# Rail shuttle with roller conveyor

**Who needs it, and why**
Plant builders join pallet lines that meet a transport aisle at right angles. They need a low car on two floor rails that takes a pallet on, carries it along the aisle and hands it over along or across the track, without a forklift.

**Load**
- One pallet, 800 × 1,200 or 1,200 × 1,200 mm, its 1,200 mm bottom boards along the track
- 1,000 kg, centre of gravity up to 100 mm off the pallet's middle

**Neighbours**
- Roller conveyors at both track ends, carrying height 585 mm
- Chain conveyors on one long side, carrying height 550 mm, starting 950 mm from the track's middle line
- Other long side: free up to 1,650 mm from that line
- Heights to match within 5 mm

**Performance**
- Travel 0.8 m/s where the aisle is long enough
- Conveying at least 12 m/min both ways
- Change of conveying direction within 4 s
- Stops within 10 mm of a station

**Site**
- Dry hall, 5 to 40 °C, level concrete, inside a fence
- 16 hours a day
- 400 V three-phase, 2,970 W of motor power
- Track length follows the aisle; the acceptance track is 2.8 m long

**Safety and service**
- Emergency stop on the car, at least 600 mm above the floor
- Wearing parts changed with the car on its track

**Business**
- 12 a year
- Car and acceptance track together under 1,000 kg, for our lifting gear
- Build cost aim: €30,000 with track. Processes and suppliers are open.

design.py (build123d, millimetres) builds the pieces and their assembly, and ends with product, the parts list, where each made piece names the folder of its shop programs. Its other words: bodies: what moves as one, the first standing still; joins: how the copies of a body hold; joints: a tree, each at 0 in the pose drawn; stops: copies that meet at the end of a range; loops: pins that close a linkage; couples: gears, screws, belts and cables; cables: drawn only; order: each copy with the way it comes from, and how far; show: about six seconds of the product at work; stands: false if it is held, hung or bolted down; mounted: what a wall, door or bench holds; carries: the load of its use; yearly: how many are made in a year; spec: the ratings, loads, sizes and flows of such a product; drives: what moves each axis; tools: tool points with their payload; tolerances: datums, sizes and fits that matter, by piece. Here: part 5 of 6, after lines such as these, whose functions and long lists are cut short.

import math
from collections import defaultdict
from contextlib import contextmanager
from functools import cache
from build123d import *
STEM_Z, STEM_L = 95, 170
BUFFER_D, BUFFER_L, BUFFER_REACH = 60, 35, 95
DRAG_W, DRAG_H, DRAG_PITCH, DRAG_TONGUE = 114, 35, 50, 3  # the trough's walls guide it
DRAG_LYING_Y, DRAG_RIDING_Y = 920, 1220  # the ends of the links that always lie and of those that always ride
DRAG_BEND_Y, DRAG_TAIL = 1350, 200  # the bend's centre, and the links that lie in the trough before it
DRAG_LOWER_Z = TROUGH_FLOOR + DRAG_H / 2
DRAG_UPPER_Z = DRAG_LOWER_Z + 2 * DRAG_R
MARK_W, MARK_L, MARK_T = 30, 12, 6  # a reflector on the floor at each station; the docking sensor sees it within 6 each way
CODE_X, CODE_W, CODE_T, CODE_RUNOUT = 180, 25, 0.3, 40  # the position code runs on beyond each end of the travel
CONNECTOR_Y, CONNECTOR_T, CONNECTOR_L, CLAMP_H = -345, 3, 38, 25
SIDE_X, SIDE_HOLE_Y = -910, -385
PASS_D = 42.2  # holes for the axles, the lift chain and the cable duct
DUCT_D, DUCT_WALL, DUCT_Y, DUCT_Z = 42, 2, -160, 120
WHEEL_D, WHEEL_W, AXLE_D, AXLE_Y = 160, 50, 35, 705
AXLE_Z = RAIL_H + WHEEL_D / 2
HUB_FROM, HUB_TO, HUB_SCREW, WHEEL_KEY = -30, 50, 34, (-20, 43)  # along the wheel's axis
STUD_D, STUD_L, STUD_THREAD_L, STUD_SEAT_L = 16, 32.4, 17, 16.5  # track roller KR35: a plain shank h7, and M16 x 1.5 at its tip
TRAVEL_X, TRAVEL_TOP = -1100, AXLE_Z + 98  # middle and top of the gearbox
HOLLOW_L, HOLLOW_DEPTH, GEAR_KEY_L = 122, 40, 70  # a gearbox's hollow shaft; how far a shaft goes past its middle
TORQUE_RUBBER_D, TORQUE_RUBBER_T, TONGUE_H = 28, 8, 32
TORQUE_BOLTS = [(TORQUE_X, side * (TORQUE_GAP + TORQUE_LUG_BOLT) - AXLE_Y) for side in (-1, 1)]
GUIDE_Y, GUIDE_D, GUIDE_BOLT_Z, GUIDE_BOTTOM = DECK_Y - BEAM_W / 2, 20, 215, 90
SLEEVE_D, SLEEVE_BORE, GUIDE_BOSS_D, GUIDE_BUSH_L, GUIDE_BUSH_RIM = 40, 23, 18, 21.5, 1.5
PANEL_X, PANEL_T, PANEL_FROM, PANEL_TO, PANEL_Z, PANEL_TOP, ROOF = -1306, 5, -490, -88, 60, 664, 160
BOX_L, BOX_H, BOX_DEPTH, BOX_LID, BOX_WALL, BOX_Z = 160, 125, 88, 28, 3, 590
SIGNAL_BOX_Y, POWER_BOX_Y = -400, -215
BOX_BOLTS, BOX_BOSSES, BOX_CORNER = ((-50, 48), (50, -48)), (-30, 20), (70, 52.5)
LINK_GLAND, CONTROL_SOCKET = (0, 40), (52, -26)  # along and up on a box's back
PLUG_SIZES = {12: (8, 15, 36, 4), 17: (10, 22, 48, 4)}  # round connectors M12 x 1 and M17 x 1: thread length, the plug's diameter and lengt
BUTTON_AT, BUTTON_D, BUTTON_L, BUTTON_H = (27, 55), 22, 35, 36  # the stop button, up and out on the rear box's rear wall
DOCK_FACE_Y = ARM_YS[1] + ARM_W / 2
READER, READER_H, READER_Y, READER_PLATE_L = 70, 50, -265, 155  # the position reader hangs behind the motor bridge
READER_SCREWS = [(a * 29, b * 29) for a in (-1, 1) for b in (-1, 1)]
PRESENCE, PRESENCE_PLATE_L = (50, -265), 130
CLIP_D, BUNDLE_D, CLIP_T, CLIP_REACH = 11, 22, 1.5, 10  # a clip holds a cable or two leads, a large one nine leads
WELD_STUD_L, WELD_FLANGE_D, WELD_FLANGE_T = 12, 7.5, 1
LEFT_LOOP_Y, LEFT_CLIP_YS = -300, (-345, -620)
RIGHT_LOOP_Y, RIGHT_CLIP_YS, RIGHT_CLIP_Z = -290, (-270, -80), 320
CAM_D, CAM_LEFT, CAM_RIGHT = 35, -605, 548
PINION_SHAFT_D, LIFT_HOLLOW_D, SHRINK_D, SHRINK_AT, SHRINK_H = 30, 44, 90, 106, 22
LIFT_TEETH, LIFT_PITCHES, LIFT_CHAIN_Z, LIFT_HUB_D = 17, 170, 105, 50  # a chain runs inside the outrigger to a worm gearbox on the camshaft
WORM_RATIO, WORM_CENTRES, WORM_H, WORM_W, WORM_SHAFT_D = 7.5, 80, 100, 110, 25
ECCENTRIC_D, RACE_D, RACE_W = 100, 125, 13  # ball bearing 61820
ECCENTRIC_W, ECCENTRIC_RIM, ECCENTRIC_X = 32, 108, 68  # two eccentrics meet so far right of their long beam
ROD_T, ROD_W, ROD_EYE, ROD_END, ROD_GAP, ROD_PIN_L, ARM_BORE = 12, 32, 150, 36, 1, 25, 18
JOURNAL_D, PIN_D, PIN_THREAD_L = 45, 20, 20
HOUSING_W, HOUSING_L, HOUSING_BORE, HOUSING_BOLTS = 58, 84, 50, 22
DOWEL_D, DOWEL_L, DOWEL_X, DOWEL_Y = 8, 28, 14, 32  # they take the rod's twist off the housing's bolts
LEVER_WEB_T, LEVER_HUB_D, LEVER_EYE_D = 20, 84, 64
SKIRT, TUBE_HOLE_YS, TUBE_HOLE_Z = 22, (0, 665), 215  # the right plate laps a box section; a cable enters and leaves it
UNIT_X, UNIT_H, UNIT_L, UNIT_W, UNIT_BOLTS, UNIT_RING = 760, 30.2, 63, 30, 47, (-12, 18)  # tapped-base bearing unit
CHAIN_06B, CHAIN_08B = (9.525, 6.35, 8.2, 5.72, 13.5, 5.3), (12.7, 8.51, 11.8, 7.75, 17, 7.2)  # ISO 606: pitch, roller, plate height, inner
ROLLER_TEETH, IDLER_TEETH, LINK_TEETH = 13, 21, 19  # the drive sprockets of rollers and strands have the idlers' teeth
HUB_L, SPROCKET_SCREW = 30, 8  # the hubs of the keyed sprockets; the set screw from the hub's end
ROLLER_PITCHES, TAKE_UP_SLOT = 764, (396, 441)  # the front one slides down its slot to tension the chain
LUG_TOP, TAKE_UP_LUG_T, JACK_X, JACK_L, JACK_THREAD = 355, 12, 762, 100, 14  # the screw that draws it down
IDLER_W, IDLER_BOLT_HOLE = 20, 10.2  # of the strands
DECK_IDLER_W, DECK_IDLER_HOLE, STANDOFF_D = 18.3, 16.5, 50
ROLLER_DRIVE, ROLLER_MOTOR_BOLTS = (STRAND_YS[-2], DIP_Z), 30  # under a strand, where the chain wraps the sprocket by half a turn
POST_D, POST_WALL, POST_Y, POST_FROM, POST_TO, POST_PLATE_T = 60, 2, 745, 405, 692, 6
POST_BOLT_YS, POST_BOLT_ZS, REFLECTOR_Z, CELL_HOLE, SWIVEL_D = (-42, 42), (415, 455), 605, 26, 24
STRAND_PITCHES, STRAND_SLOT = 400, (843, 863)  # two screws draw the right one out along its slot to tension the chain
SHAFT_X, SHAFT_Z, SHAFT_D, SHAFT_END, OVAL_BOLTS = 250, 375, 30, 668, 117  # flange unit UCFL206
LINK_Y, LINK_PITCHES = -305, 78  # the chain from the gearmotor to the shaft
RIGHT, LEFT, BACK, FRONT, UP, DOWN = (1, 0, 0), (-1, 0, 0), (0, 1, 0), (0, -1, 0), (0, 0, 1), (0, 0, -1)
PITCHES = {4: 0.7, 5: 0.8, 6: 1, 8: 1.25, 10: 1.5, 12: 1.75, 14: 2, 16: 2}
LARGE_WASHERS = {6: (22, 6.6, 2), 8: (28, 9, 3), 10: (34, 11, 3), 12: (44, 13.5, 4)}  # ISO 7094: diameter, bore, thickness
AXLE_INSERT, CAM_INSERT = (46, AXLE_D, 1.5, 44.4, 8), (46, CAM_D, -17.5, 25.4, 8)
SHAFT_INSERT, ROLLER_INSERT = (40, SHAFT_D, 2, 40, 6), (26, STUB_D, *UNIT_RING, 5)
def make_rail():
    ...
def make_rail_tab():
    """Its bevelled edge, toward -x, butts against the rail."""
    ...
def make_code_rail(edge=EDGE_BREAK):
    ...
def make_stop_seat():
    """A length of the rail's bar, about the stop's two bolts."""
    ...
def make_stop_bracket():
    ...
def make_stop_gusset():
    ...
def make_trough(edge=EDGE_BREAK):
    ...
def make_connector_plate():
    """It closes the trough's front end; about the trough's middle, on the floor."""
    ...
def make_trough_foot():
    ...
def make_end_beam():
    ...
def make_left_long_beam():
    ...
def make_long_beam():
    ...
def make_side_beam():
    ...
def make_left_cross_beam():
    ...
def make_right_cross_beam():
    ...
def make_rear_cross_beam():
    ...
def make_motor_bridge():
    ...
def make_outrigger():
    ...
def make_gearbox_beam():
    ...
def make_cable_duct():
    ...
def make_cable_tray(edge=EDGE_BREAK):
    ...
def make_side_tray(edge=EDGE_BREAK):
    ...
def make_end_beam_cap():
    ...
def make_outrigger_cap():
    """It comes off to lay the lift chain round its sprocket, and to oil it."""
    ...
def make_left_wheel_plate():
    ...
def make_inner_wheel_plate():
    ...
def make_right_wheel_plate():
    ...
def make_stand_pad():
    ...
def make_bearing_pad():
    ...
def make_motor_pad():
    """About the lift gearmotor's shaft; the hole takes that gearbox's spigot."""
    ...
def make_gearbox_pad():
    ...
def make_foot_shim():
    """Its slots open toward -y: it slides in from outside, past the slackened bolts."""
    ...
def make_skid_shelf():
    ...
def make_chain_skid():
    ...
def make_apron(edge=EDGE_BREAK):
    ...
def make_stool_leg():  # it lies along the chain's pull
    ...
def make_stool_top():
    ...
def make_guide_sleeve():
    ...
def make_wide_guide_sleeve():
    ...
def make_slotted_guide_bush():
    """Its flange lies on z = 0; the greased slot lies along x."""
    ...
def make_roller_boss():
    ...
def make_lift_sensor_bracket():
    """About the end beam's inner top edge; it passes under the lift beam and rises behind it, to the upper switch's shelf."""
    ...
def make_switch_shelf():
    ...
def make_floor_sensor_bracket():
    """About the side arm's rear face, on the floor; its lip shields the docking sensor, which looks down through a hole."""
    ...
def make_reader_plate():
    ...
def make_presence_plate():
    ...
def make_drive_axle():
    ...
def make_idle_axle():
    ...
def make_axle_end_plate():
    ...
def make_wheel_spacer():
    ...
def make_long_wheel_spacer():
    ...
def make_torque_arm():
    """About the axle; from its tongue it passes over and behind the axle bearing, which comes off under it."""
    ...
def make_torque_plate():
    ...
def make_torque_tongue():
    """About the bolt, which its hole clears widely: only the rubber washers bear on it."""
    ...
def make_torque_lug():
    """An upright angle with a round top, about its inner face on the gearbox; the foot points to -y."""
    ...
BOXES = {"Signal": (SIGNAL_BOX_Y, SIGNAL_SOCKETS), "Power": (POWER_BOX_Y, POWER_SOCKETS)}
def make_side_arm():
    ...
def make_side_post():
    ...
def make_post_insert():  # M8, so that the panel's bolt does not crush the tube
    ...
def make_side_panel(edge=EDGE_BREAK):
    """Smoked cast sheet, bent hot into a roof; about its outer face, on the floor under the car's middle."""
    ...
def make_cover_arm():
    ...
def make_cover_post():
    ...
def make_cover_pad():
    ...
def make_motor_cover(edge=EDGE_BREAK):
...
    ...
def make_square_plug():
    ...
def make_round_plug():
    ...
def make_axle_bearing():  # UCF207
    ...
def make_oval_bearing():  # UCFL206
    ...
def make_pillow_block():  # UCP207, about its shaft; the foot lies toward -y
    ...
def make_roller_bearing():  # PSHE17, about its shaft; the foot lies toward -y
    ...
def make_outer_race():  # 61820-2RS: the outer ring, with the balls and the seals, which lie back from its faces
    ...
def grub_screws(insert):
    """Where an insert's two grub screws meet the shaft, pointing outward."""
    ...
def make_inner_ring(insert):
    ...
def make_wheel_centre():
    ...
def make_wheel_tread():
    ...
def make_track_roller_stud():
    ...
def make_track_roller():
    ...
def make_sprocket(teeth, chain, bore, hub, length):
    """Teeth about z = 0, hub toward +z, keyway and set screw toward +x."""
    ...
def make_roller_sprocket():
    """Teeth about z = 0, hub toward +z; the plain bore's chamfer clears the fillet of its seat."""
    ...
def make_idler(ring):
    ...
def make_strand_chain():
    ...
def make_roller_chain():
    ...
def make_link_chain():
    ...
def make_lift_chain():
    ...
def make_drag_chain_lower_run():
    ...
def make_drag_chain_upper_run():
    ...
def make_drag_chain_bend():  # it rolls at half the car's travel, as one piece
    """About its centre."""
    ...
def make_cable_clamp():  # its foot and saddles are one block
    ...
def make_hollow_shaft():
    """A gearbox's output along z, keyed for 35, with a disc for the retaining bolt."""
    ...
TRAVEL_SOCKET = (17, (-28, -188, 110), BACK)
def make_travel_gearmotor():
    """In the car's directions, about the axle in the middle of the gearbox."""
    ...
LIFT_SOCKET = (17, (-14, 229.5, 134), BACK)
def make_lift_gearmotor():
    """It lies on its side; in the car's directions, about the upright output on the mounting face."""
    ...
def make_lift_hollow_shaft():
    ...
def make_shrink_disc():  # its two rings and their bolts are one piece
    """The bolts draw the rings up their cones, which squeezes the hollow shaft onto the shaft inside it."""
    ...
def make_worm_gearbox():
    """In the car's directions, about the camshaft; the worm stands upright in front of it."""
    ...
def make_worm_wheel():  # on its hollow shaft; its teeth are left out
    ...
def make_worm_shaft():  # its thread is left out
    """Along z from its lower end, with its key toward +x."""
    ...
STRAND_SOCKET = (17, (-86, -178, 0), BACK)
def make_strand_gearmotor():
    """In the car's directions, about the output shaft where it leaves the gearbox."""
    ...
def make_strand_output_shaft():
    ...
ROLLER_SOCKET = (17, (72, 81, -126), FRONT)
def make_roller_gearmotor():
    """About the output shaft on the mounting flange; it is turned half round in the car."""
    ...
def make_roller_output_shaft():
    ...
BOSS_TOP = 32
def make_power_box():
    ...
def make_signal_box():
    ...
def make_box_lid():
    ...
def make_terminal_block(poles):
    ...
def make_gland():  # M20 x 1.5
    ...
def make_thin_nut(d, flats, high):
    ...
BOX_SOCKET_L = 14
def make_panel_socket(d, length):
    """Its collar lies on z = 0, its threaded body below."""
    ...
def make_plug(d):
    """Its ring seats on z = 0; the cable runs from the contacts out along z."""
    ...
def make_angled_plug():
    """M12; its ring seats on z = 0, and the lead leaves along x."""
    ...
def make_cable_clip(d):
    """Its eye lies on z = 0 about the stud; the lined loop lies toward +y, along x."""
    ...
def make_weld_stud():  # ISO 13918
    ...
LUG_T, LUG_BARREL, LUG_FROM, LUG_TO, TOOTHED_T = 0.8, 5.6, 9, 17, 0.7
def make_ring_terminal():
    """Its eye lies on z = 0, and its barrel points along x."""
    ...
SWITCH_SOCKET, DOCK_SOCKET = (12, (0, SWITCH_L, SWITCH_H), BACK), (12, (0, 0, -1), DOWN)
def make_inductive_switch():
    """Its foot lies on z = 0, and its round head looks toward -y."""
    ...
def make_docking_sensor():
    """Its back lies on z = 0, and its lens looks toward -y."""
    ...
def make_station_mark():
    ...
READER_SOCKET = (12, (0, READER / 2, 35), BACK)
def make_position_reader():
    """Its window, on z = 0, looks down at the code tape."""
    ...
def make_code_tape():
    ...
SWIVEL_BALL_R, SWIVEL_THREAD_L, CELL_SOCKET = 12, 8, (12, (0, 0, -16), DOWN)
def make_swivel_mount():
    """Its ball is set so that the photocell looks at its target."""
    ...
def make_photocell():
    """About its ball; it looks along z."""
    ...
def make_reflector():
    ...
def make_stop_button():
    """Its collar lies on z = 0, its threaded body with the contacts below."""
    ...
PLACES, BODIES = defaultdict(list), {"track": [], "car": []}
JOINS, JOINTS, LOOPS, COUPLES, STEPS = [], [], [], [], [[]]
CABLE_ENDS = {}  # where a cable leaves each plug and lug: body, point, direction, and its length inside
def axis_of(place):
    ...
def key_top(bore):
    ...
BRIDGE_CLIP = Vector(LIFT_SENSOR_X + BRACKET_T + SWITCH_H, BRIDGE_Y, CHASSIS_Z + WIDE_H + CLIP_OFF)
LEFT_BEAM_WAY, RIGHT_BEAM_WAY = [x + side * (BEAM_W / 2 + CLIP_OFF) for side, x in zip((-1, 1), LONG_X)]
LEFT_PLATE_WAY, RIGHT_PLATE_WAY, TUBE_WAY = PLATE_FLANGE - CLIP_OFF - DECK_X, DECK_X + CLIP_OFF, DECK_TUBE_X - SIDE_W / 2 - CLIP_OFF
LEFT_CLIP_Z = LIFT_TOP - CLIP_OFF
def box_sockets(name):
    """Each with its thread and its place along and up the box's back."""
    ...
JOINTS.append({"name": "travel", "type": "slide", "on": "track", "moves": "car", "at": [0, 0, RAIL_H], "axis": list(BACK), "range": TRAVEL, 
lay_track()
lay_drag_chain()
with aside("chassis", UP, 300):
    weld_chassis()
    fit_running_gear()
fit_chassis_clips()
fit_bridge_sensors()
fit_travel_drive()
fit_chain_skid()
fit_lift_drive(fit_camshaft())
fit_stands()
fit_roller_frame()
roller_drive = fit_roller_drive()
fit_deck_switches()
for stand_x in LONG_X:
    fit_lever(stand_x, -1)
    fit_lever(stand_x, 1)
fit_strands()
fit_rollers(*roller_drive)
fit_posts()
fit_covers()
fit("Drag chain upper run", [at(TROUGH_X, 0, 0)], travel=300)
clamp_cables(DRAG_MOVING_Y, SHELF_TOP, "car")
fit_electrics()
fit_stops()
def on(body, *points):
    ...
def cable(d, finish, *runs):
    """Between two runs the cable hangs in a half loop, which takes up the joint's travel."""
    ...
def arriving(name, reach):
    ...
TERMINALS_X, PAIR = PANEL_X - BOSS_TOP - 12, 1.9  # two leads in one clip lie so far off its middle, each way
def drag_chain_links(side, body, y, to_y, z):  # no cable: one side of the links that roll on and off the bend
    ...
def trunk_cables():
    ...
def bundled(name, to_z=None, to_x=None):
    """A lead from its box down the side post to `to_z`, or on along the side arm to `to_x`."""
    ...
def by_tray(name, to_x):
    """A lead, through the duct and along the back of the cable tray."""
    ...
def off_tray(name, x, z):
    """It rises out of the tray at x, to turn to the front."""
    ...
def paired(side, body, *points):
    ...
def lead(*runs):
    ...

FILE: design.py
def leads():
    switch_x, _, bridge_z = BRIDGE_CLIP
    along_arm, into_dock, behind_arm = bundled("dock", to_x=-1065), arriving("dock", 20), (-1050, DOCK_FACE_Y + 20)
    _, dock_y, dock_z = into_dock[0][1]
    found = [
        lead(along_arm + on("car", (*behind_arm, along_arm[-1][1].Z), (*behind_arm, dock_z), (behind_arm[0], dock_y, dock_z)) + into_dock),
        lead(off_tray("reader", CODE_X, CABLE_ENDS["reader"][1].Z) + arriving("reader", 0)[1:]),
        lead(off_tray("presence", PRESENCE[0], CABLE_ENDS["presence"][1].Z) + arriving("presence", 0)[1:]),
    ]
    for side, (switch, left, right) in zip((-1, 1), (("deck low", "front cell", "rear cell"), ("deck high", "left cell", "right cell"))):
        found.append(lead(off_tray(switch, switch_x + side * PAIR, 140) + paired(side, "car", (switch_x, -300, bridge_z), (switch_x, -490, bridge_z)) + arriving(switch, 50)))
        low = (-815, -690, LEFT_CLIP_Z)  # under the left side plate
        found.append(lead(bundled(left, to_x=-1075 + 4 * side) + paired(side, "car", (-1000, SIDE_HOLE_Y, DUCT_Z), (LEFT_BEAM_WAY, SIDE_HOLE_Y, DUCT_Z), (LEFT_BEAM_WAY, LEFT_LOOP_Y, DUCT_Z)),
                          paired(side, "deck", (LEFT_PLATE_WAY, LEFT_LOOP_Y, LEFT_CLIP_Z), (LEFT_PLATE_WAY, *low[1:]), low, (*low[:2], 310)) + up_to_cell(left)))
        found.append(lead(by_tray(right, 320) + paired(side, "car", (385, DUCT_Y - 5, DUCT_Z + 5), (495, DUCT_Y - 5, DUCT_Z + 5), (495, -200, DUCT_Z), (RIGHT_BEAM_WAY, -240, DUCT_Z), (RIGHT_BEAM_WAY, RIGHT_LOOP_Y, DUCT_Z)),
                          paired(side, "deck", (TUBE_WAY, RIGHT_LOOP_Y, TUBE_HOLE_Z), (TUBE_WAY, TUBE_HOLE_YS[0], TUBE_HOLE_Z), *[(DECK_TUBE_X, y, TUBE_HOLE_Z) for y in TUBE_HOLE_YS],
                                 *[(x, TUBE_HOLE_YS[1], z) for x, z in ((808, TUBE_HOLE_Z), (808, 260), (RIGHT_PLATE_WAY, 295), (RIGHT_PLATE_WAY, 340))]) + up_to_cell(right)))
    return found


def up_to_cell(name):
    """Beside the post to the lower photocell, or inside it to the upper one."""
    near = arriving(name, 25)
    return on("deck", (near[0][1].X, near[0][1].Y, POST_FROM - 20)) + near


def box_wiring():  # a socket's flying leads are one wire
    """The link between the boxes, and the tails of the sockets and the stop button."""
    link_z = BOX_Z + LINK_GLAND[1]
    link_ends = [[(TERMINALS_X, y + LINK_GLAND[0], BOX_Z + 13), (TERMINALS_X, y + LINK_GLAND[0], link_z), (PANEL_X + 68, y + LINK_GLAND[0], link_z)] for y in (POWER_BOX_Y, SIGNAL_BOX_Y)]
    tails = [on("car", (PANEL_X + PANEL_T - BOX_SOCKET_L, y + u, BOX_Z + v), (TERMINALS_X, y + u, BOX_Z + v), (TERMINALS_X, y + u, BOX_Z + math.copysign(13, v)))
             for name, (y, _) in BOXES.items() for _, u, v in box_sockets(name).values()]
    (up, out), contacts_y = BUTTON_AT, POWER_BOX_Y + BOX_L / 2 - BUTTON_L
    tails.append(on("car", *[(PANEL_X - out, y, BOX_Z + v) for y, v in ((contacts_y, up), (contacts_y - 15, up), (contacts_y - 15, 13))]))
    return [cable(7, "grey plastic", on("car", *link_ends[0], *link_ends[1][::-1])), *[cable(1.5, "blue plastic", tail) for tail in tails]]


def cables():
    links = [drag_chain_links(side, *run) for side in (-1, 1) for run in (("track", DRAG_LYING_Y, DRAG_BEND_Y - DRAG_TAIL, DRAG_LOWER_Z), ("car", DRAG_RIDING_Y, DRAG_BEND_Y, DRAG_UPPER_Z))]
    return [*trunk_cables(), *leads(), *box_wiring(), *links]


# ================================================================ the pieces: material, finish, and what is bought
S235, S355, C45 = "mild steel S235", "structural steel S355", "steel C45"
WHITE, RED, BLUE, GREY_BLUE = "#e4e2e2 paint", "#5c1620 paint", "#1f3157 paint", "#778795 paint"
ZINC, BRIGHT, DARK, SMOKED = "zinc steel", "bright steel", "blackened steel", "#3a2810 smoked clear plastic"
MADE = {
    (S235, WHITE): ("Rail", "Rail tab", "End beam", "Left long beam", "Long beam", "Side beam", "Left cross beam", "Right cross beam", "Rear cross beam", "Motor bridge",
                    "Outrigger", "Cable duct", "End beam cap", "Outrigger cap", "Left wheel plate", "Inner wheel plate", "Right wheel plate", "Stand pad", "Bearing pad", "Gearbox pad", "Apron",
                    "Stool leg", "Stool top", "Guide sleeve", "Roller boss", "Lift sensor bracket", "Floor sensor bracket", "Torque arm", "Torque plate", "Torque tongue", "Side arm", "Side post",
                    "Motor cover", "Cover gusset", "Chain shelf", "Stand", "Stand rib", "Lift beam", "Guide rod boss", "Lift beam cap", "Left side plate", "Right side plate",
                    "Upright", "Front cheek", "Rear cheek", "Lift rod", "Cover arm", "Cover post", "Cover pad", "Post insert", "Stand strut", "Deck tube", "Roller motor bracket",
                    "Stop seat", "Cable tray", "Side tray", "Wide guide sleeve", "Reader plate", "Presence plate", "Plate rib", "Idler stand-off", "Take-up lug",
                    "Motor pad", "Gearbox beam", "Skid shelf", "Switch shelf"),
    (S235, ZINC): ("Stop bracket", "Stop gusset", "Trough", "Trough foot", "Connector plate", "Take-up stand-off", "Post", "Post plate", "Cell plate", "Reflector plate", "Reflector post",
                   "Reflector holder", "Torque lug", "Nose strip", "Cheek spacer", "Housing shim", "Foot shim", "Axle end plate", "Wheel spacer", "Long wheel spacer", "Take-up link", "Take-up plate"),
    (S235, DARK): ("Roller tube",),
    (S235, "dark grey paint"): ("Code rail",),
    (S355, DARK): ("Idle stub", "Drive stub"),
    (S235, BLUE): ("Lever housing",),
    (S355, RED): ("Lever shaft", "Long lever shaft", "Lever web", "Lever boss", "Long lever boss", "Lever cap"),
    (C45, BRIGHT): ("Drive axle", "Idle axle", "Camshaft", "Pinion shaft", "Strand shaft", "Eccentric", "Guide rod"),
    ("acrylic", SMOKED): ("Side panel",),
    ("phosphor bronze", "bronze"): ("Slide block", "Slotted guide bush"),
    ("HDPE", "#1f8a5c plastic"): ("Chain guide", "Return rail", "Chain skid"),
}
STANDARDS = {"Bolt": "ISO4017", "Cap screw": "ISO4762", "Set screw": "ISO4026", "Nut": "ISO4032", "Lock nut": "ISO7040", "Washer": "ISO7089"}


def thread(d, start, way, length, male=False, pitch=None):
    return {"male": male, "d": d, "pitch": pitch or PITCHES[d], "from": list(start), "to": list(Vector(start) + Vector(way) * length)}


def bought(name, *parts):
    """One unit as it is sold, and its parts: (piece, material, finish, grams, threads...)."""
    return {piece: {"bought": name, "material": material, "finish": finish, "grams": grams, **({"threads": threads} if threads else {})}
            for piece, material, finish, grams, *threads in parts}


def hub_thread(bore, hub, chain):
    return thread(6, (hub / 2, 0, HUB_L - chain[5] / 2 - SPROCKET_SCREW), LEFT, hub / 2 - key_top(bore))


def grub_threads(insert):
    d, bore, *_, grub = insert
    return [thread(grub, place.position, axis_of(place), (d - bore) / 2) for place in grub_screws(insert)]


def socket_thread(d, point=(0, 0, 0), way=UP):
    length, *_, collar = PLUG_SIZES[d]
    return thread(d, Vector(point) + Vector(way) * collar, way, length, True, 1)


def ring_thread(d, length=None):
    """Of a plug's ring or a socket's nut."""
    return thread(d, (0, 0, 0), UP, length or PLUG_SIZES[d][0] + 1, False, 1)


def panel_threads(d):
    return socket_thread(d), thread(d, (0, 0, 0), DOWN, BOX_SOCKET_L, True, 1)


def box_threads():
    corners = [thread(4, (a * BOX_CORNER[0], b * BOX_CORNER[1], BOX_DEPTH), DOWN, 14) for a in (-1, 1) for b in (-1, 1)]
    return corners + [thread(4, (-u, 0, BOSS_TOP), DOWN, 12) for u in BOX_BOSSES]


IRON, RACE, BRONZE, NYLON = "cast iron", "bearing steel 100Cr6", "sintered bronze", "PA6-GF30"
BLACK, LIGHT_GREY = "black plastic", "#cfd0d4 plastic"
BOUGHT = {
    **bought("three-phase induction motor 1.1 kW 400 V 2.6 A 1420 rpm with helical-bevel gearbox 12:1, brake, two-wire digital encoder, thermistor and hybrid socket M17",
             ("Travel gearmotor", IRON, GREY_BLUE, 27000, *[thread(10, (x - TRAVEL_X, y + AXLE_Y, TRAVEL_TOP - AXLE_Z), DOWN, 18) for x, y in TORQUE_BOLTS], socket_thread(*TRAVEL_SOCKET)),
             ("Travel hollow shaft", C45, DARK, 970)),
    **bought("three-phase induction motor 0.75 kW 400 V 1.9 A 1400 rpm with helical-bevel gearbox 17.5:1, hollow shaft 30 with shrink disc clamp, brake, two-wire digital encoder, thermistor and hybrid socket M17",
             ("Lift gearmotor", IRON, GREY_BLUE, 22000, socket_thread(*LIFT_SOCKET)), ("Lift hollow shaft", C45, DARK, 810), ("Shrink disc", C45, DARK, 850)),
    **bought(f"worm gearbox size {WORM_CENTRES}, {WORM_RATIO}:1, 450 N m, on feet, hollow output 35 H7 with keyway, input shaft 25",
             ("Worm gearbox", "aluminium A380", GREY_BLUE, 8500), ("Worm wheel", "phosphor bronze", DARK, 3600), ("Worm shaft", "case-hardening steel 16MnCr5", BRIGHT, 1020, thread(10, (0, 0, 0), UP, 22))),
    **bought("three-phase induction motor 0.75 kW 400 V 1.9 A 1400 rpm with helical gearbox 18.5:1, brake, two-wire digital encoder, thermistor and hybrid socket M17",
             ("Strand gearmotor", IRON, GREY_BLUE, 23000, socket_thread(*STRAND_SOCKET)), ("Strand output shaft", C45, BRIGHT, 300)),
    **bought("three-phase induction motor 0.37 kW 400 V 1.1 A 1380 rpm with worm gearbox 20:1, brake, two-wire digital encoder, thermistor and hybrid socket M17",
             ("Roller gearmotor", "aluminium A380", GREY_BLUE, 13000, *[thread(8, (0, a * ROLLER_MOTOR_BOLTS, b * ROLLER_MOTOR_BOLTS), RIGHT, 13) for a in (-1, 1) for b in (-1, 1)],
              socket_thread(*ROLLER_SOCKET)),
             ("Roller output shaft", C45, BRIGHT, 240)),
    **bought("four-bolt ball bearing unit UCF207", ("Axle bearing", IRON, BLUE, 1284), ("Axle bearing ring", RACE, BRIGHT, 216, *grub_threads(AXLE_INSERT))),
    **bought("ball bearing pillow block UCP207", ("Pillow block", IRON, BLUE, 1384), ("Pillow block ring", RACE, BRIGHT, 216, *grub_threads(CAM_INSERT))),
    **bought("two-bolt ball bearing unit UCFL206", ("Shaft bearing", IRON, BLUE, 790), ("Shaft bearing ring", RACE, BRIGHT, 140, *grub_threads(SHAFT_INSERT))),
    **bought("tapped-base ball bearing unit, shaft 17, 30.2 high, two M8 47 apart",
             ("Roller bearing", IRON, BLUE, 350, *[thread(8, (side * UNIT_BOLTS / 2, -UNIT_H, 0), BACK, 13) for side in (-1, 1)]),
             ("Roller bearing ring", RACE, BRIGHT, 40, *grub_threads(ROLLER_INSERT))),
    **bought("drive wheel 160 x 50, polyurethane on cast iron, bore 35 with keyway, 700 kg",
             ("Wheel centre", IRON, "grey paint", 2850, thread(8, (30, 0, HUB_SCREW), LEFT, 9)), ("Wheel tread", "polyurethane 92 Shore A", "#77766f plastic", 280)),
    **bought("stud track roller bearing KR35, M16 x 1.5, with thread lock",
             ("Track roller stud", RACE, DARK, 110, thread(STUD_D, (0, 0, -STUD_L), UP, STUD_THREAD_L, True, 1.5)), ("Track roller", RACE, BRIGHT, 60)),
    **bought("idler sprocket 06B-1, 21 teeth, on a sealed ball bearing, bore 10", ("Idler", C45, DARK, 150), ("Idler ring", RACE, BRIGHT, 45)),
    **bought("idler sprocket 06B-1, 21 teeth, on a sealed ball bearing, bore 16.2", ("Deck idler", C45, DARK, 140), ("Deck idler ring", RACE, BRIGHT, 35)),
    **bought("weld-on hub sprocket 06B-1 z13, low-carbon steel, hub 28 x 25, plain bore 20", ("Roller sprocket", S355, DARK, 80)),
    **bought("hub sprocket 06B-1 z21, bore 20, keyway 6", ("Roller motor sprocket", C45, DARK, 360, hub_thread(20, 45, CHAIN_06B))),
    **bought("hub sprocket 06B-1 z21, bore 30, keyway 8", ("Strand sprocket", C45, DARK, 330, hub_thread(SHAFT_D, 50, CHAIN_06B))),
    **bought("hub sprocket 08B-1 z19, bore 25, keyway 8", ("Strand motor sprocket", C45, DARK, 430, hub_thread(25, 45, CHAIN_08B))),
    **bought("hub sprocket 08B-1 z19, bore 30, keyway 8", ("Link sprocket", C45, DARK, 440, hub_thread(SHAFT_D, 50, CHAIN_08B))),
    **bought("hub sprocket 08B-1 z17, bore 30, keyway 8", ("Lift sprocket", C45, DARK, 350, hub_thread(PINION_SHAFT_D, LIFT_HUB_D, CHAIN_08B))),
    **bought("hub sprocket 08B-1 z17, bore 25, keyway 8", ("Worm sprocket", C45, DARK, 400, hub_thread(WORM_SHAFT_D, LIFT_HUB_D, CHAIN_08B))),
    **bought(f"roller chain 08B-1, simplex, {LIFT_PITCHES} pitches", ("Lift chain", C45, DARK, 1480)),
    **bought(f"roller chain 06B-1, simplex, {STRAND_PITCHES} pitches", ("Strand chain", C45, DARK, 1570)),
    **bought(f"roller chain 06B-1, simplex, {ROLLER_PITCHES} pitches", ("Roller chain", C45, DARK, 2980)),
    **bought(f"roller chain 08B-1, simplex, {LINK_PITCHES} pitches", ("Link chain", C45, DARK, 680)),
    **{f"Key {size}": {"bought": f"parallel key DIN 6885 A {size}", "material": C45, "finish": BRIGHT} for size in ("8x7x28", "10x8x63", "10x8x70")},
    **bought("flanged plain bush, PTFE-lined, 20 x 23 x 21.5", ("Guide bush", BRONZE, "bronze", 20)),
    **bought("flanged plain bush, PTFE-lined, 45 x 50 x 26", ("Lever bush", BRONZE, "bronze", 85)),
    **bought("thin section ball bearing 61820-2RS, 100 x 125 x 13, 18.3 kN", ("Eccentric bearing", RACE, BRIGHT, 190), ("Eccentric bearing ring", RACE, BRIGHT, 120)),
    **bought("plain bush, PTFE-lined, 16 x 18 x 20", ("Rod end bush", BRONZE, "bronze", 9)),
    "Dowel": {"bought": f"ISO2338 {DOWEL_D}x{DOWEL_L}", "finish": BRIGHT},
    **bought(f"rubber buffer washer {TORQUE_RUBBER_D} x 8.5 x {TORQUE_RUBBER_T}, 80 Shore A", ("Rubber washer", "rubber NBR", "black rubber", 6)),
    **bought("shoulder screw ISO 7379 16 x 25, M12, with thread lock", ("Rod pin", "alloy steel 42CrMo4", DARK, 88, thread(12, (0, 0, -ROD_PIN_L), DOWN, 18, True))),
    "Circlip": {"bought": "shaft circlip DIN 471 100 x 3", "material": "spring steel", "finish": DARK, "grams": 54},
    **{f"Large washer M{d}": {"bought": f"large washer ISO 7094 M{d}, {bore} x {across} x {t}", "material": S235, "finish": ZINC} for d, (across, bore, t) in LARGE_WASHERS.items()},
    **bought("wedge anchor M12 with washer and nut", ("Floor anchor", S235, ZINC, 45)),
    **bought(f"rubber buffer {BUFFER_D} x {BUFFER_L}, tapped M16", ("Buffer", "rubber NR", "dark grey rubber", 190, thread(16, (0, 0, 0), UP, 16))),
    "Grommet 42": {"bought": "open rubber grommet for a 42 mm hole in a 3 mm wall", "material": "rubber EPDM", "finish": "light grey rubber"},
    **bought("conduit end bush for a 38 mm bore", ("Duct bush", "LDPE", "white plastic", 4)),
    **bought("tube plug 30 x 30", ("Square plug", "LDPE", "white plastic", 5)),
    **bought("ribbed tube plug 60 round", ("Round plug", "rubber EPDM", "grey rubber", 22)),
    # one chain, whose lying length, bend and riding length are three pieces
    **bought(f"drag chain {DRAG_W} x {DRAG_H}, pitch 50, radius 125, with end brackets",
             ("Drag chain lower run", NYLON, BLACK, 1650), ("Drag chain bend", NYLON, BLACK, 850), ("Drag chain upper run", NYLON, BLACK, 1000)),
    **bought(f"strain relief clamp for a drag chain {DRAG_W} wide, six cables", ("Cable clamp", NYLON, BLACK, 55)),
    **{piece: part for d, grams in ((CLIP_D, 5), (BUNDLE_D, 9)) for piece, part in bought(f"lined P-clip DIN 3016, {d} x 12", (f"Cable clip {d}", S235, ZINC, grams)).items()},
    **bought(f"weld stud ISO 13918 PT M6 x {WELD_STUD_L}", ("Weld stud", S235, WHITE, 2.6, thread(6, (0, 0, WELD_FLANGE_T), UP, WELD_STUD_L - WELD_FLANGE_T, True))),
    **bought("screened round panel connector M17 x 1 with cable grip, keyed; 9 poles 630 V 14 A for a motor, 17 poles 60 V 3 A for control",
             ("Track connector", "zinc", "nickel", 55, thread(17, (0, 0, 0), DOWN, CONNECTOR_L, True, 1))),
    **bought("screened round panel socket M17 x 1, keyed, 17 poles 60 V 3 A, with seal and flying leads", ("Panel socket M17", "zinc", "nickel", 35, *panel_threads(17))),
    **bought("round panel socket M12 x 1, A-coded, 5 poles 60 V 4 A, with seal and flying leads", ("Panel socket M12", "zinc", "nickel", 18, *panel_threads(12))),
    **bought("thin nut M17 x 1", ("Socket nut M17", "brass C360", "nickel", 4, ring_thread(17, 4))),
    **bought("thin nut M12 x 1", ("Socket nut M12", "brass C360", "nickel", 2, ring_thread(12, 3))),
    **bought("screened round cable plug M17 x 1, keyed; 9 poles 630 V 14 A for a motor, 17 poles 60 V 3 A for control", ("Plug M17", "zinc", "nickel", 65, ring_thread(17))),
    **bought("moulded cable plug M12 x 1, A-coded, 5 poles 60 V 4 A", ("Plug M12", "TPU", BLACK, 10, ring_thread(12))),
    **bought("moulded angled cable plug M12 x 1, A-coded, 5 poles 60 V 4 A", ("Angled plug M12", "TPU", BLACK, 10, ring_thread(12))),
    **bought("junction box 160 x 125 x 116, IP65", ("Power box", "PC", LIGHT_GREY, 310, *box_threads()), ("Signal box", "PC", LIGHT_GREY, 310, *box_threads()), ("Box lid", "PC", LIGHT_GREY, 125)),
    **bought("spring terminal strip, 24 poles, 500 V 24 A", ("Power terminals", "PA6", "grey plastic", 160)),
    **bought("fieldbus input module 24 V 3 W, 16 inputs", ("Input module", "PC", "dark grey plastic", 150)),
    **bought("cable gland M20 x 1.5 with lock nut", ("Gland M20", "PA6", LIGHT_GREY, 10, thread(20, (0, 0, 0), DOWN, 15, True, 1.5)),
             ("Gland nut M20", "PA6", LIGHT_GREY, 2, thread(20, (0, 0, 0), UP, 6, False, 1.5))),
    **bought("ring terminal DIN 46234 6-6, crimped on a 4 mm2 earth wire", ("Earth lug", "copper", "tin", 1.5)),
    **bought("toothed lock washer DIN 6798 A 6.4", ("Toothed lock washer", "spring steel", ZINC, 0.3)),
    **bought("bonded seal M6, 6.7 x 11 x 1, nitrile", ("Bonded seal", S235, ZINC, 0.4)),
    **bought("round inductive switch 40 on a foot, 24 V 20 mA, range 20 mm, socket M12", ("Inductive switch", "PBT-GF30", "#7d93b0 plastic", 130, socket_thread(*SWITCH_SOCKET))),
    **bought("polarised retro-reflective photocell 62 x 26 x 21, 24 V 30 mA, range 20 to 300 mm, socket M12", ("Docking sensor", "PBT-GF30", "#8f9298 plastic", 45, socket_thread(*DOCK_SOCKET))),
    **bought(f"self-adhesive corner-cube reflector {MARK_W} x {MARK_L} x {MARK_T}", ("Station mark", "acrylic", "white plastic", 2)),
    **bought("fail-safe absolute position sensor for Data Matrix tape, SIL 3, PL e, range 60 to 140 mm, 24 V 0.2 A, CANopen Safety, socket M12",
             ("Position reader", "PC-ABS", BLACK, 200, socket_thread(*READER_SOCKET), *[thread(5, (*p, READER_H), DOWN, 9) for p in READER_SCREWS])),
    **bought(f"self-adhesive Data Matrix code tape, {CODE_W} wide", ("Code tape", "PET", "white plastic", 7)),
    **bought("retro-reflective laser photocell M18, 24 V 30 mA, range 4 m, socket M12, in a ball swivel mount M24 x 1.5",
             ("Photocell", "PBT-GF30", BLACK, 20, socket_thread(*CELL_SOCKET)), ("Swivel mount", NYLON, BLACK, 8, thread(SWIVEL_D, (0, 0, 0), DOWN, SWIVEL_THREAD_L, True, 1.5))),
    **bought("diffuse laser photocell M18 with background suppression, 24 V 30 mA, range 600 mm, socket M12, in a ball swivel mount M24 x 1.5",
             ("Presence cell", "PBT-GF30", BLACK, 20, socket_thread(*CELL_SOCKET)), ("Presence cell mount", NYLON, BLACK, 8, thread(SWIVEL_D, (0, 0, 0), DOWN, SWIVEL_THREAD_L, True, 1.5))),
    **bought("self-adhesive prism reflector 30 x 64", ("Reflector", "acrylic", "white plastic", 7)),
    **bought("emergency stop button for a 22.3 hole, IP65, two break contacts, 24 V 2 A, with its nut",
             ("Stop button", "PA6", "red plastic", 45, thread(BUTTON_D, (0, 0, 0), DOWN, BUTTON_L, True, 1)), ("Stop button nut", "PA6", BLACK, 2, thread(BUTTON_D, (0, 0, 0), UP, 5, False, 1))),
    "Buffer stem": {"bought": f"ROD M16x{STEM_L}", "finish": ZINC},
    "Take-up screw": {"bought": f"ROD M8x{JACK_L} with thread lock", "finish": ZINC},
}
DRY_SCREWS = ("Bolt M6x40", "Bolt M10x45", "Bolt M10x65", "Bolt M16x90", "Cap screw M8x55",  # they have lock nuts
              "Cap screw M4x16", "Cap screw M4x30", "Cap screw M6x20")  # they touch polycarbonate, which thread lock cracks
FASTENERS = {name: {"bought": f"{STANDARDS[kind]} {size}" + (" with thread lock" if "x" in size and name not in DRY_SCREWS else ""), "finish": ZINC}
             for name in PLACES for kind, _, size in [name.rpartition(" ")] if kind in STANDARDS}
FASTENERS["Cap screw M5x12"]["bought"] = "ISO4762 M5x12 with nylon patch"  # thread lock would crack the position reader's case
FASTENERS["Bolt M8x20"]["bought"] = "ISO4017 M8x20 with nylon patch"  # and the side panel

if __name__ == "__main__":
    assembly = Compound(children=[
        *[place * make_rail() for place in PLACES["Rail"]],  # Rail
        *[place * make_rail_tab() for place in PLACES["Rail tab"]],  # Rail tab
        *[place * make_stop_seat() for place in PLACES["Stop seat"]],  # Stop seat
        *[place * make_floor_anchor() for place in PLACES["Floor anchor"]],  # Floor anchor
        *[place * make_station_mark() for place in PLACES["Station mark"]],  # Station mark
        *[place * make_code_rail() for place in PLACES["Code rail"]],  # Code rail
        *[place * make_code_tape() for place in PLACES["Code tape"]],  # Code tape
        *[place * make_trough_foot() for place in PLACES["Trough foot"]],  # Trough foot
        *[place * make_trough() for place in PLACES["Trough"]],  # Trough
        *[place * make_connector_plate() for place in PLACES["Connector plate"]],  # Connector plate
        *[place * make_panel_socket(17, CONNECTOR_L) for place in PLACES["Track connector"]],  # Track connector
        *[place * make_end_beam() for place in PLACES["End beam"]],  # End beam
        *[place * make_left_long_beam() for place in PLACES["Left long beam"]],  # Left long beam
        *[place * make_long_beam() for place in PLACES["Long beam"]],  # Long beam
        *[place * make_left_cross_beam() for place in PLACES["Left cross beam"]],  # Left cross beam
        *[place * make_right_cross_beam() for place in PLACES["Right cross beam"]],  # Right cross beam
        *[place * make_rear_cross_beam() for place in PLACES["Rear cross beam"]],  # Rear cross beam
        *[place * make_motor_bridge() for place in PLACES["Motor bridge"]],  # Motor bridge
        *[place * make_side_beam() for place in PLACES["Side beam"]],  # Side beam
        *[place * make_cable_duct() for place in PLACES["Cable duct"]],  # Cable duct
        *[place * make_cable_tray() for place in PLACES["Cable tray"]],  # Cable tray
        *[place * make_side_tray() for place in PLACES["Side tray"]],  # Side tray
        *[place * make_outrigger() for place in PLACES["Outrigger"]],  # Outrigger
        *[place * make_outrigger_cap() for place in PLACES["Outrigger cap"]],  # Outrigger cap
        *[place * make_motor_pad() for place in PLACES["Motor pad"]],  # Motor pad
        *[place * make_gearbox_beam() for place in PLACES["Gearbox beam"]],  # Gearbox beam
        *[place * make_gearbox_pad() for place in PLACES["Gearbox pad"]],  # Gearbox pad
        *[place * make_skid_shelf() for place in PLACES["Skid shelf"]],  # Skid shelf
        *[place * make_chain_skid() for place in PLACES["Chain skid"]],  # Chain skid
        *[place * make_cover_arm() for place in PLACES["Cover arm"]],  # Cover arm
        *[place * make_cover_post() for place in PLACES["Cover post"]],  # Cover post
        *[place * make_apron() for place in PLACES["Apron"]],  # Apron
        *[place * make_stool_leg() for place in PLACES["Stool leg"]],  # Stool leg
        *[place * make_stool_top() for place in PLACES["Stool top"]],  # Stool top
        *[place * make_end_beam_cap() for place in PLACES["End beam cap"]],  # End beam cap
        *[place * make_left_wheel_plate() for place in PLACES["Left wheel plate"]],  # Left wheel plate
        *[place * make_inner_wheel_plate() for place in PLACES["Inner wheel plate"]],  # Inner wheel plate
        *[place * make_right_wheel_plate() for place in PLACES["Right wheel plate"]],  # Right wheel plate
        *[place * make_roller_boss() for place in PLACES["Roller boss"]],  # Roller boss
        *[place * make_guide_sleeve() for place in PLACES["Guide sleeve"]],  # Guide sleeve
        *[place * make_wide_guide_sleeve() for place in PLACES["Wide guide sleeve"]],  # Wide guide sleeve
        *[place * make_stand_pad() for place in PLACES["Stand pad"]],  # Stand pad
        *[place * make_bearing_pad() for place in PLACES["Bearing pad"]],  # Bearing pad
        *[place * make_lift_sensor_bracket() for place in PLACES["Lift sensor bracket"]],  # Lift sensor bracket
        *[place * make_switch_shelf() for place in PLACES["Switch shelf"]],  # Switch shelf
        *[place * make_side_arm() for place in PLACES["Side arm"]],  # Side arm
        *[place * make_side_post() for place in PLACES["Side post"]],  # Side post
        *[place * make_post_insert() for place in PLACES["Post insert"]],  # Post insert
        *[place * make_floor_sensor_bracket() for place in PLACES["Floor sensor bracket"]],  # Floor sensor bracket
        *[place * make_reader_plate() for place in PLACES["Reader plate"]],  # Reader plate
        *[place * make_position_reader() for place in PLACES["Position reader"]],  # Position reader
        *[place * make_presence_plate() for place in PLACES["Presence plate"]],  # Presence plate
        *[place * make_weld_stud() for place in PLACES["Weld stud"]],  # Weld stud
        *[place * make_cable_clip(CLIP_D) for place in PLACES["Cable clip 11"]],  # Cable clip 11
        *[place * make_cable_clip(BUNDLE_D) for place in PLACES["Cable clip 22"]],  # Cable clip 22
        *[place * make_axle_bearing() for place in PLACES["Axle bearing"]],  # Axle bearing
        *[place * make_inner_ring(AXLE_INSERT) for place in PLACES["Axle bearing ring"]],  # Axle bearing ring
        *[place * make_wheel_centre() for place in PLACES["Wheel centre"]],  # Wheel centre
        *[place * make_wheel_tread() for place in PLACES["Wheel tread"]],  # Wheel tread
        *[place * make_wheel_spacer() for place in PLACES["Wheel spacer"]],  # Wheel spacer
        *[place * make_long_wheel_spacer() for place in PLACES["Long wheel spacer"]],  # Long wheel spacer
        *[place * make_axle_end_plate() for place in PLACES["Axle end plate"]],  # Axle end plate
        *[place * make_drive_axle() for place in PLACES["Drive axle"]],  # Drive axle
        *[place * make_key(CAM_D, CAM_KEY_L) for place in PLACES["Key 10x8x63"]],  # Key 10x8x63
        *[place * make_track_roller() for place in PLACES["Track roller"]],  # Track roller
        *[place * make_track_roller_stud() for place in PLACES["Track roller stud"]],  # Track roller stud
        *[place * make_flanged_bush(GUIDE_D, SLEEVE_BORE, GUIDE_BUSH_L, 30, GUIDE_BUSH_RIM) for place in PLACES["Guide bush"]],  # Guide bush
        *[place * make_slotted_guide_bush() for place in PLACES["Slotted guide bush"]],  # Slotted guide bush
        *[place * make_idle_axle() for place in PLACES["Idle axle"]],  # Idle axle
        *[place * make_key(AXLE_D, GEAR_KEY_L) for place in PLACES["Key 10x8x70"]],  # Key 10x8x70
        *[place * make_travel_gearmotor() for place in PLACES["Travel gearmotor"]],  # Travel gearmotor
        *[place * make_hollow_shaft() for place in PLACES["Travel hollow shaft"]],  # Travel hollow shaft
        *[place * make_torque_arm() for place in PLACES["Torque arm"]],  # Torque arm
        *[place * make_torque_plate() for place in PLACES["Torque plate"]],  # Torque plate
        *[place * make_torque_tongue() for place in PLACES["Torque tongue"]],  # Torque tongue
        *[place * make_torque_lug() for place in PLACES["Torque lug"]],  # Torque lug
        *[place * make_ring(TORQUE_RUBBER_D, 8.5, TORQUE_RUBBER_T) for place in PLACES["Rubber washer"]],  # Rubber washer
        *[place * make_camshaft() for place in PLACES["Camshaft"]],  # Camshaft
        *[place * make_pillow_block() for place in PLACES["Pillow block"]],  # Pillow block
        *[place * make_inner_ring(CAM_INSERT) for place in PLACES["Pillow block ring"]],  # Pillow block ring
        *[place * make_eccentric() for place in PLACES["Eccentric"]],  # Eccentric
        *[place * make_lift_rod() for place in PLACES["Lift rod"]],  # Lift rod
        *[place * make_outer_race() for place in PLACES["Eccentric bearing"]],  # Eccentric bearing
        *[place * make_ring(ECCENTRIC_RIM, ECCENTRIC_D, RACE_W) for place in PLACES["Eccentric bearing ring"]],  # Eccentric bearing ring
        *[place * make_ring(ARM_BORE, 16, LEVER_WEB_T) for place in PLACES["Rod end bush"]],  # Rod end bush
        *[place * make_circlip() for place in PLACES["Circlip"]],  # Circlip
        *[place * make_lift_gearmotor() for place in PLACES["Lift gearmotor"]],  # Lift gearmotor
        *[place * make_lift_hollow_shaft() for place in PLACES["Lift hollow shaft"]],  # Lift hollow shaft
        *[place * make_shrink_disc() for place in PLACES["Shrink disc"]],  # Shrink disc

        *[place * make_pinion_shaft() for place in PLACES["Pinion shaft"]],  # Pinion shaft
        *[place * make_sprocket(LIFT_TEETH, CHAIN_08B, PINION_SHAFT_D, LIFT_HUB_D, HUB_L) for place in PLACES["Lift sprocket"]],  # Lift sprocket
        *[place * make_lift_chain() for place in PLACES["Lift chain"]],  # Lift chain
        *[place * make_sprocket(LIFT_TEETH, CHAIN_08B, WORM_SHAFT_D, LIFT_HUB_D, HUB_L) for place in PLACES["Worm sprocket"]],  # Worm sprocket
        *[place * make_worm_gearbox() for place in PLACES["Worm gearbox"]],  # Worm gearbox
        *[place * make_worm_shaft() for place in PLACES["Worm shaft"]],  # Worm shaft
        *[place * make_worm_wheel() for place in PLACES["Worm wheel"]],  # Worm wheel
        *[place * make_foot_shim() for place in PLACES["Foot shim"]],  # Foot shim
        *[place * make_stand() for place in PLACES["Stand"]],  # Stand
        *[place * make_stand_rib() for place in PLACES["Stand rib"]],  # Stand rib
        *[place * make_stand_strut() for place in PLACES["Stand strut"]],  # Stand strut
        *[place * make_housing_shim() for place in PLACES["Housing shim"]],  # Housing shim
        *[place * make_lever_housing() for place in PLACES["Lever housing"]],  # Lever housing
        *[place * make_flanged_bush(JOURNAL_D, HOUSING_BORE, 26, 58, 2.5) for place in PLACES["Lever bush"]],  # Lever bush
        *[place * make_dowel() for place in PLACES["Dowel"]],  # Dowel
        *[place * make_lift_beam() for place in PLACES["Lift beam"]],  # Lift beam
        *[place * make_deck_tube() for place in PLACES["Deck tube"]],  # Deck tube
        *[place * make_roller_motor_bracket() for place in PLACES["Roller motor bracket"]],  # Roller motor bracket
        *[place * make_left_side_plate() for place in PLACES["Left side plate"]],  # Left side plate
        *[place * make_right_side_plate() for place in PLACES["Right side plate"]],  # Right side plate
        *[place * make_plate_rib() for place in PLACES["Plate rib"]],  # Plate rib
        *[place * make_takeup_lug() for place in PLACES["Take-up lug"]],  # Take-up lug
        *[place * make_grommet(PASS_D, 34) for place in PLACES["Grommet 42"]],  # Grommet 42
        *[place * make_lift_beam_cap() for place in PLACES["Lift beam cap"]],  # Lift beam cap
        *[place * make_upright() for place in PLACES["Upright"]],  # Upright
        *[place * make_guide_rod_boss() for place in PLACES["Guide rod boss"]],  # Guide rod boss
        *[place * make_guide_rod() for place in PLACES["Guide rod"]],  # Guide rod
        *[place * make_idler_standoff() for place in PLACES["Idler stand-off"]],  # Idler stand-off
        *[place * make_takeup_standoff() for place in PLACES["Take-up stand-off"]],  # Take-up stand-off
        *[place * make_threaded_rod(8, JACK_L) for place in PLACES["Take-up screw"]],  # Take-up screw
        *[place * make_ring(24, 16.2, DECK_IDLER_W) for place in PLACES["Deck idler ring"]],  # Deck idler ring
        *[place * make_idler(24) for place in PLACES["Deck idler"]],  # Deck idler
        *[place * make_ring(22, 10.1, IDLER_W) for place in PLACES["Idler ring"]],  # Idler ring
        *[place * make_idler(22) for place in PLACES["Idler"]],  # Idler
        *[place * make_roller_gearmotor() for place in PLACES["Roller gearmotor"]],  # Roller gearmotor
        *[place * make_roller_output_shaft() for place in PLACES["Roller output shaft"]],  # Roller output shaft
        *[place * make_sprocket(IDLER_TEETH, CHAIN_06B, 20, 45, HUB_L) for place in PLACES["Roller motor sprocket"]],  # Roller motor sprocket
        *[place * make_inductive_switch() for place in PLACES["Inductive switch"]],  # Inductive switch
        *[place * make_docking_sensor() for place in PLACES["Docking sensor"]],  # Docking sensor
        *[place * make_lever_shaft() for place in PLACES["Lever shaft"]],  # Lever shaft
        *[place * make_long_lever_shaft() for place in PLACES["Long lever shaft"]],  # Long lever shaft
        *[place * make_lever_web() for place in PLACES["Lever web"]],  # Lever web
        *[place * make_lever_boss() for place in PLACES["Lever boss"]],  # Lever boss
        *[place * make_long_lever_boss() for place in PLACES["Long lever boss"]],  # Long lever boss
        *[place * make_lever_cap() for place in PLACES["Lever cap"]],  # Lever cap
        *[place * make_shoulder_screw(16, ROD_PIN_L, 12, 18, 24, 11) for place in PLACES["Rod pin"]],  # Rod pin
        *[place * make_slide_block() for place in PLACES["Slide block"]],  # Slide block
        *[place * make_strand_gearmotor() for place in PLACES["Strand gearmotor"]],  # Strand gearmotor
        *[place * make_strand_output_shaft() for place in PLACES["Strand output shaft"]],  # Strand output shaft
        *[place * make_sprocket(LINK_TEETH, CHAIN_08B, 25, 45, HUB_L) for place in PLACES["Strand motor sprocket"]],  # Strand motor sprocket
        *[place * make_front_cheek() for place in PLACES["Front cheek"]],  # Front cheek
        *[place * make_chain_guide() for place in PLACES["Chain guide"]],  # Chain guide
        *[place * make_return_rail() for place in PLACES["Return rail"]],  # Return rail
        *[place * make_takeup_link() for place in PLACES["Take-up link"]],  # Take-up link
        *[place * make_takeup_plate() for place in PLACES["Take-up plate"]],  # Take-up plate
        *[place * make_sprocket(IDLER_TEETH, CHAIN_06B, SHAFT_D, 50, HUB_L) for place in PLACES["Strand sprocket"]],  # Strand sprocket
        *[place * make_cheek_spacer() for place in PLACES["Cheek spacer"]],  # Cheek spacer
        *[place * make_strand_chain() for place in PLACES["Strand chain"]],  # Strand chain
        *[place * make_rear_cheek() for place in PLACES["Rear cheek"]],  # Rear cheek
        *[place * make_nose_strip() for place in PLACES["Nose strip"]],  # Nose strip
        *[place * make_oval_bearing() for place in PLACES["Shaft bearing"]],  # Shaft bearing
        *[place * make_inner_ring(SHAFT_INSERT) for place in PLACES["Shaft bearing ring"]],  # Shaft bearing ring
        *[place * make_sprocket(LINK_TEETH, CHAIN_08B, SHAFT_D, 50, HUB_L) for place in PLACES["Link sprocket"]],  # Link sprocket
        *[place * make_strand_shaft() for place in PLACES["Strand shaft"]],  # Strand shaft
        *[place * make_key(SHAFT_D, 28) for place in PLACES["Key 8x7x28"]],  # Key 8x7x28
        *[place * make_link_chain() for place in PLACES["Link chain"]],  # Link chain
        *[place * make_roller_tube() for place in PLACES["Roller tube"]],  # Roller tube
        *[place * make_idle_stub() for place in PLACES["Idle stub"]],  # Idle stub
        *[place * make_drive_stub() for place in PLACES["Drive stub"]],  # Drive stub
        *[place * make_roller_sprocket() for place in PLACES["Roller sprocket"]],  # Roller sprocket
        *[place * make_roller_bearing() for place in PLACES["Roller bearing"]],  # Roller bearing
        *[place * make_inner_ring(ROLLER_INSERT) for place in PLACES["Roller bearing ring"]],  # Roller bearing ring
        *[place * make_roller_chain() for place in PLACES["Roller chain"]],  # Roller chain
        *[place * make_post_plate() for place in PLACES["Post plate"]],  # Post plate
        *[place * make_post() for place in PLACES["Post"]],  # Post
        *[place * make_cell_plate() for place in PLACES["Cell plate"]],  # Cell plate
        *[place * make_swivel_mount() for place in PLACES["Swivel mount"]],  # Swivel mount
        *[place * make_photocell() for place in PLACES["Photocell"]],  # Photocell
        *[place * make_swivel_mount() for place in PLACES["Presence cell mount"]],  # Presence cell mount
        *[place * make_photocell() for place in PLACES["Presence cell"]],  # Presence cell
        *[place * make_round_plug() for place in PLACES["Round plug"]],  # Round plug
        *[place * make_reflector_plate() for place in PLACES["Reflector plate"]],  # Reflector plate
        *[place * make_reflector_post() for place in PLACES["Reflector post"]],  # Reflector post
        *[place * make_reflector_holder() for place in PLACES["Reflector holder"]],  # Reflector holder
        *[place * make_reflector() for place in PLACES["Reflector"]],  # Reflector
        *[place * make_motor_cover() for place in PLACES["Motor cover"]],  # Motor cover
        *[place * make_cover_gusset() for place in PLACES["Cover gusset"]],  # Cover gusset
        *[place * make_chain_shelf() for place in PLACES["Chain shelf"]],  # Chain shelf
        *[place * make_cover_pad() for place in PLACES["Cover pad"]],  # Cover pad
        *[place * make_flanged_bush(34, DUCT_D - 2 * DUCT_WALL + 0.06, 14, DUCT_D, 2) for place in PLACES["Duct bush"]],  # Duct bush
        *[place * make_drag_chain_lower_run() for place in PLACES["Drag chain lower run"]],  # Drag chain lower run
        *[place * make_drag_chain_bend() for place in PLACES["Drag chain bend"]],  # Drag chain bend
        *[place * make_drag_chain_upper_run() for place in PLACES["Drag chain upper run"]],  # Drag chain upper run
        *[place * make_cable_clamp() for place in PLACES["Cable clamp"]],  # Cable clamp
        *[place * make_square_plug() for place in PLACES["Square plug"]],  # Square plug
        *[place * make_side_panel() for place in PLACES["Side panel"]],  # Side panel
        *[place * make_signal_box() for place in PLACES["Signal box"]],  # Signal box
        *[place * make_ring(11, 6.7, 1) for place in PLACES["Bonded seal"]],  # Bonded seal
        *[place * make_gland() for place in PLACES["Gland M20"]],  # Gland M20
        *[place * make_thin_nut(20, 26, 6) for place in PLACES["Gland nut M20"]],  # Gland nut M20
        *[place * make_panel_socket(12, BOX_SOCKET_L) for place in PLACES["Panel socket M12"]],  # Panel socket M12
        *[place * make_panel_socket(17, BOX_SOCKET_L) for place in PLACES["Panel socket M17"]],  # Panel socket M17
        *[place * make_thin_nut(12, 15, 3) for place in PLACES["Socket nut M12"]],  # Socket nut M12
        *[place * make_thin_nut(17, 20, 4) for place in PLACES["Socket nut M17"]],  # Socket nut M17
        *[place * make_plug(12) for place in PLACES["Plug M12"]],  # Plug M12
        *[place * make_plug(17) for place in PLACES["Plug M17"]],  # Plug M17
        *[place * make_angled_plug() for place in PLACES["Angled plug M12"]],  # Angled plug M12
        *[place * make_terminal_block(16) for place in PLACES["Input module"]],  # Input module
        *[place * make_box_lid() for place in PLACES["Box lid"]],  # Box lid
        *[place * make_power_box() for place in PLACES["Power box"]],  # Power box
        *[place * make_ring_terminal() for place in PLACES["Earth lug"]],  # Earth lug
        *[place * make_ring(11, 6.4, TOOTHED_T) for place in PLACES["Toothed lock washer"]],  # Toothed lock washer
        *[place * make_terminal_block(24) for place in PLACES["Power terminals"]],  # Power terminals
        *[place * make_stop_button() for place in PLACES["Stop button"]],  # Stop button
        *[place * make_thin_nut(BUTTON_D, 27, 5) for place in PLACES["Stop button nut"]],  # Stop button nut
        *[place * make_stop_bracket() for place in PLACES["Stop bracket"]],  # Stop bracket
        *[place * make_stop_gusset() for place in PLACES["Stop gusset"]],  # Stop gusset
        *[place * make_threaded_rod(16, STEM_L) for place in PLACES["Buffer stem"]],  # Buffer stem
        *[place * make_buffer() for place in PLACES["Buffer"]],  # Buffer
        *[place * make_bolt(4, 6) for place in PLACES["Bolt M4x6"]],  # Bolt M4x6
        *[place * make_bolt(6, 8) for place in PLACES["Bolt M6x8"]],  # Bolt M6x8
        *[place * make_bolt(6, 12) for place in PLACES["Bolt M6x12"]],  # Bolt M6x12
        *[place * make_bolt(6, 20) for place in PLACES["Bolt M6x20"]],  # Bolt M6x20
        *[place * make_bolt(6, 40) for place in PLACES["Bolt M6x40"]],  # Bolt M6x40
        *[place * make_bolt(8, 16) for place in PLACES["Bolt M8x16"]],  # Bolt M8x16
        *[place * make_bolt(8, 20) for place in PLACES["Bolt M8x20"]],  # Bolt M8x20
        *[place * make_bolt(8, 30) for place in PLACES["Bolt M8x30"]],  # Bolt M8x30
        *[place * make_bolt(8, 40) for place in PLACES["Bolt M8x40"]],  # Bolt M8x40
        *[place * make_bolt(10, 16) for place in PLACES["Bolt M10x16"]],  # Bolt M10x16
        *[place * make_bolt(10, 20) for place in PLACES["Bolt M10x20"]],  # Bolt M10x20
        *[place * make_bolt(10, 25) for place in PLACES["Bolt M10x25"]],  # Bolt M10x25
        *[place * make_bolt(10, 35) for place in PLACES["Bolt M10x35"]],  # Bolt M10x35
        *[place * make_bolt(10, 45) for place in PLACES["Bolt M10x45"]],  # Bolt M10x45
        *[place * make_bolt(10, 65) for place in PLACES["Bolt M10x65"]],  # Bolt M10x65
        *[place * make_bolt(12, 25) for place in PLACES["Bolt M12x25"]],  # Bolt M12x25
        *[place * make_bolt(12, 30) for place in PLACES["Bolt M12x30"]],  # Bolt M12x30
        *[place * make_bolt(12, 65) for place in PLACES["Bolt M12x65"]],  # Bolt M12x65
        *[place * make_bolt(14, 35) for place in PLACES["Bolt M14x35"]],  # Bolt M14x35
        *[place * make_bolt(16, 90) for place in PLACES["Bolt M16x90"]],  # Bolt M16x90
        *[place * make_cap_screw(4, 16) for place in PLACES["Cap screw M4x16"]],  # Cap screw M4x16
        *[place * make_cap_screw(4, 25) for place in PLACES["Cap screw M4x25"]],  # Cap screw M4x25
        *[place * make_cap_screw(4, 30) for place in PLACES["Cap screw M4x30"]],  # Cap screw M4x30
        *[place * make_cap_screw(5, 12) for place in PLACES["Cap screw M5x12"]],  # Cap screw M5x12
        *[place * make_cap_screw(5, 16) for place in PLACES["Cap screw M5x16"]],  # Cap screw M5x16
        *[place * make_cap_screw(6, 20) for place in PLACES["Cap screw M6x20"]],  # Cap screw M6x20
        *[place * make_cap_screw(6, 35) for place in PLACES["Cap screw M6x35"]],  # Cap screw M6x35
        *[place * make_cap_screw(8, 16) for place in PLACES["Cap screw M8x16"]],  # Cap screw M8x16
        *[place * make_cap_screw(8, 55) for place in PLACES["Cap screw M8x55"]],  # Cap screw M8x55
        *[place * make_cap_screw(8, 90) for place in PLACES["Cap screw M8x90"]],  # Cap screw M8x90
        *[place * make_nut(6, True) for place in PLACES["Lock nut M6"]],  # Lock nut M6
        *[place * make_nut(8, True) for place in PLACES["Lock nut M8"]],  # Lock nut M8
        *[place * make_nut(10, True) for place in PLACES["Lock nut M10"]],  # Lock nut M10
        *[place * make_nut(12, True) for place in PLACES["Lock nut M12"]],  # Lock nut M12
        *[place * make_nut(16, True) for place in PLACES["Lock nut M16"]],  # Lock nut M16
        *[place * make_nut(16) for place in PLACES["Nut M16"]],  # Nut M16
        *[place * make_set_screw(5, 5) for place in PLACES["Set screw M5x5"]],  # Set screw M5x5
        *[place * make_set_screw(6, 6) for place in PLACES["Set screw M6x6"]],  # Set screw M6x6
        *[place * make_set_screw(6, 8) for place in PLACES["Set screw M6x8"]],  # Set screw M6x8
        *[place * make_set_screw(6, 10) for place in PLACES["Set screw M6x10"]],  # Set screw M6x10
        *[place * make_set_screw(8, 8) for place in PLACES["Set screw M8x8"]],  # Set screw M8x8
        *[place * make_set_screw(8, 10) for place in PLACES["Set screw M8x10"]],  # Set screw M8x10
        *[place * make_set_screw(8, 16) for place in PLACES["Set screw M8x16"]],  # Set screw M8x16
        *[place * make_ring(*LARGE_WASHERS[6]) for place in PLACES["Large washer M6"]],  # Large washer M6
        *[place * make_ring(*LARGE_WASHERS[8]) for place in PLACES["Large washer M8"]],  # Large washer M8
        *[place * make_ring(*LARGE_WASHERS[10]) for place in PLACES["Large washer M10"]],  # Large washer M10
        *[place * make_ring(*LARGE_WASHERS[12]) for place in PLACES["Large washer M12"]],  # Large washer M12
        *[place * make_ring(16, 8.4, 1.6) for place in PLACES["Washer M8"]],  # Washer M8
        *[place * make_ring(20, 10.5, 2) for place in PLACES["Washer M10"]],  # Washer M10
        *[place * make_ring(24, 13, 2.5) for place in PLACES["Washer M12"]],  # Washer M12
        *[place * make_ring(28, 15, 2.5) for place in PLACES["Washer M14"]],  # Washer M14
        *[place * make_ring(30, 17, 3) for place in PLACES["Washer M16"]],  # Washer M16
    ])

product = {
    "name": "Rail shuttle with lifting roller deck and chain strands",
    "yearly": 12,
    "pieces": {
        **{name: {"folder": name.lower().replace(" ", "_").replace("-", ""), "material": material, "finish": finish} for (material, finish), names in MADE.items() for name in names},
        **BOUGHT,
        **FASTENERS,
    },
    "bodies": BODIES,
    "joins": JOINS,
    "joints": JOINTS,
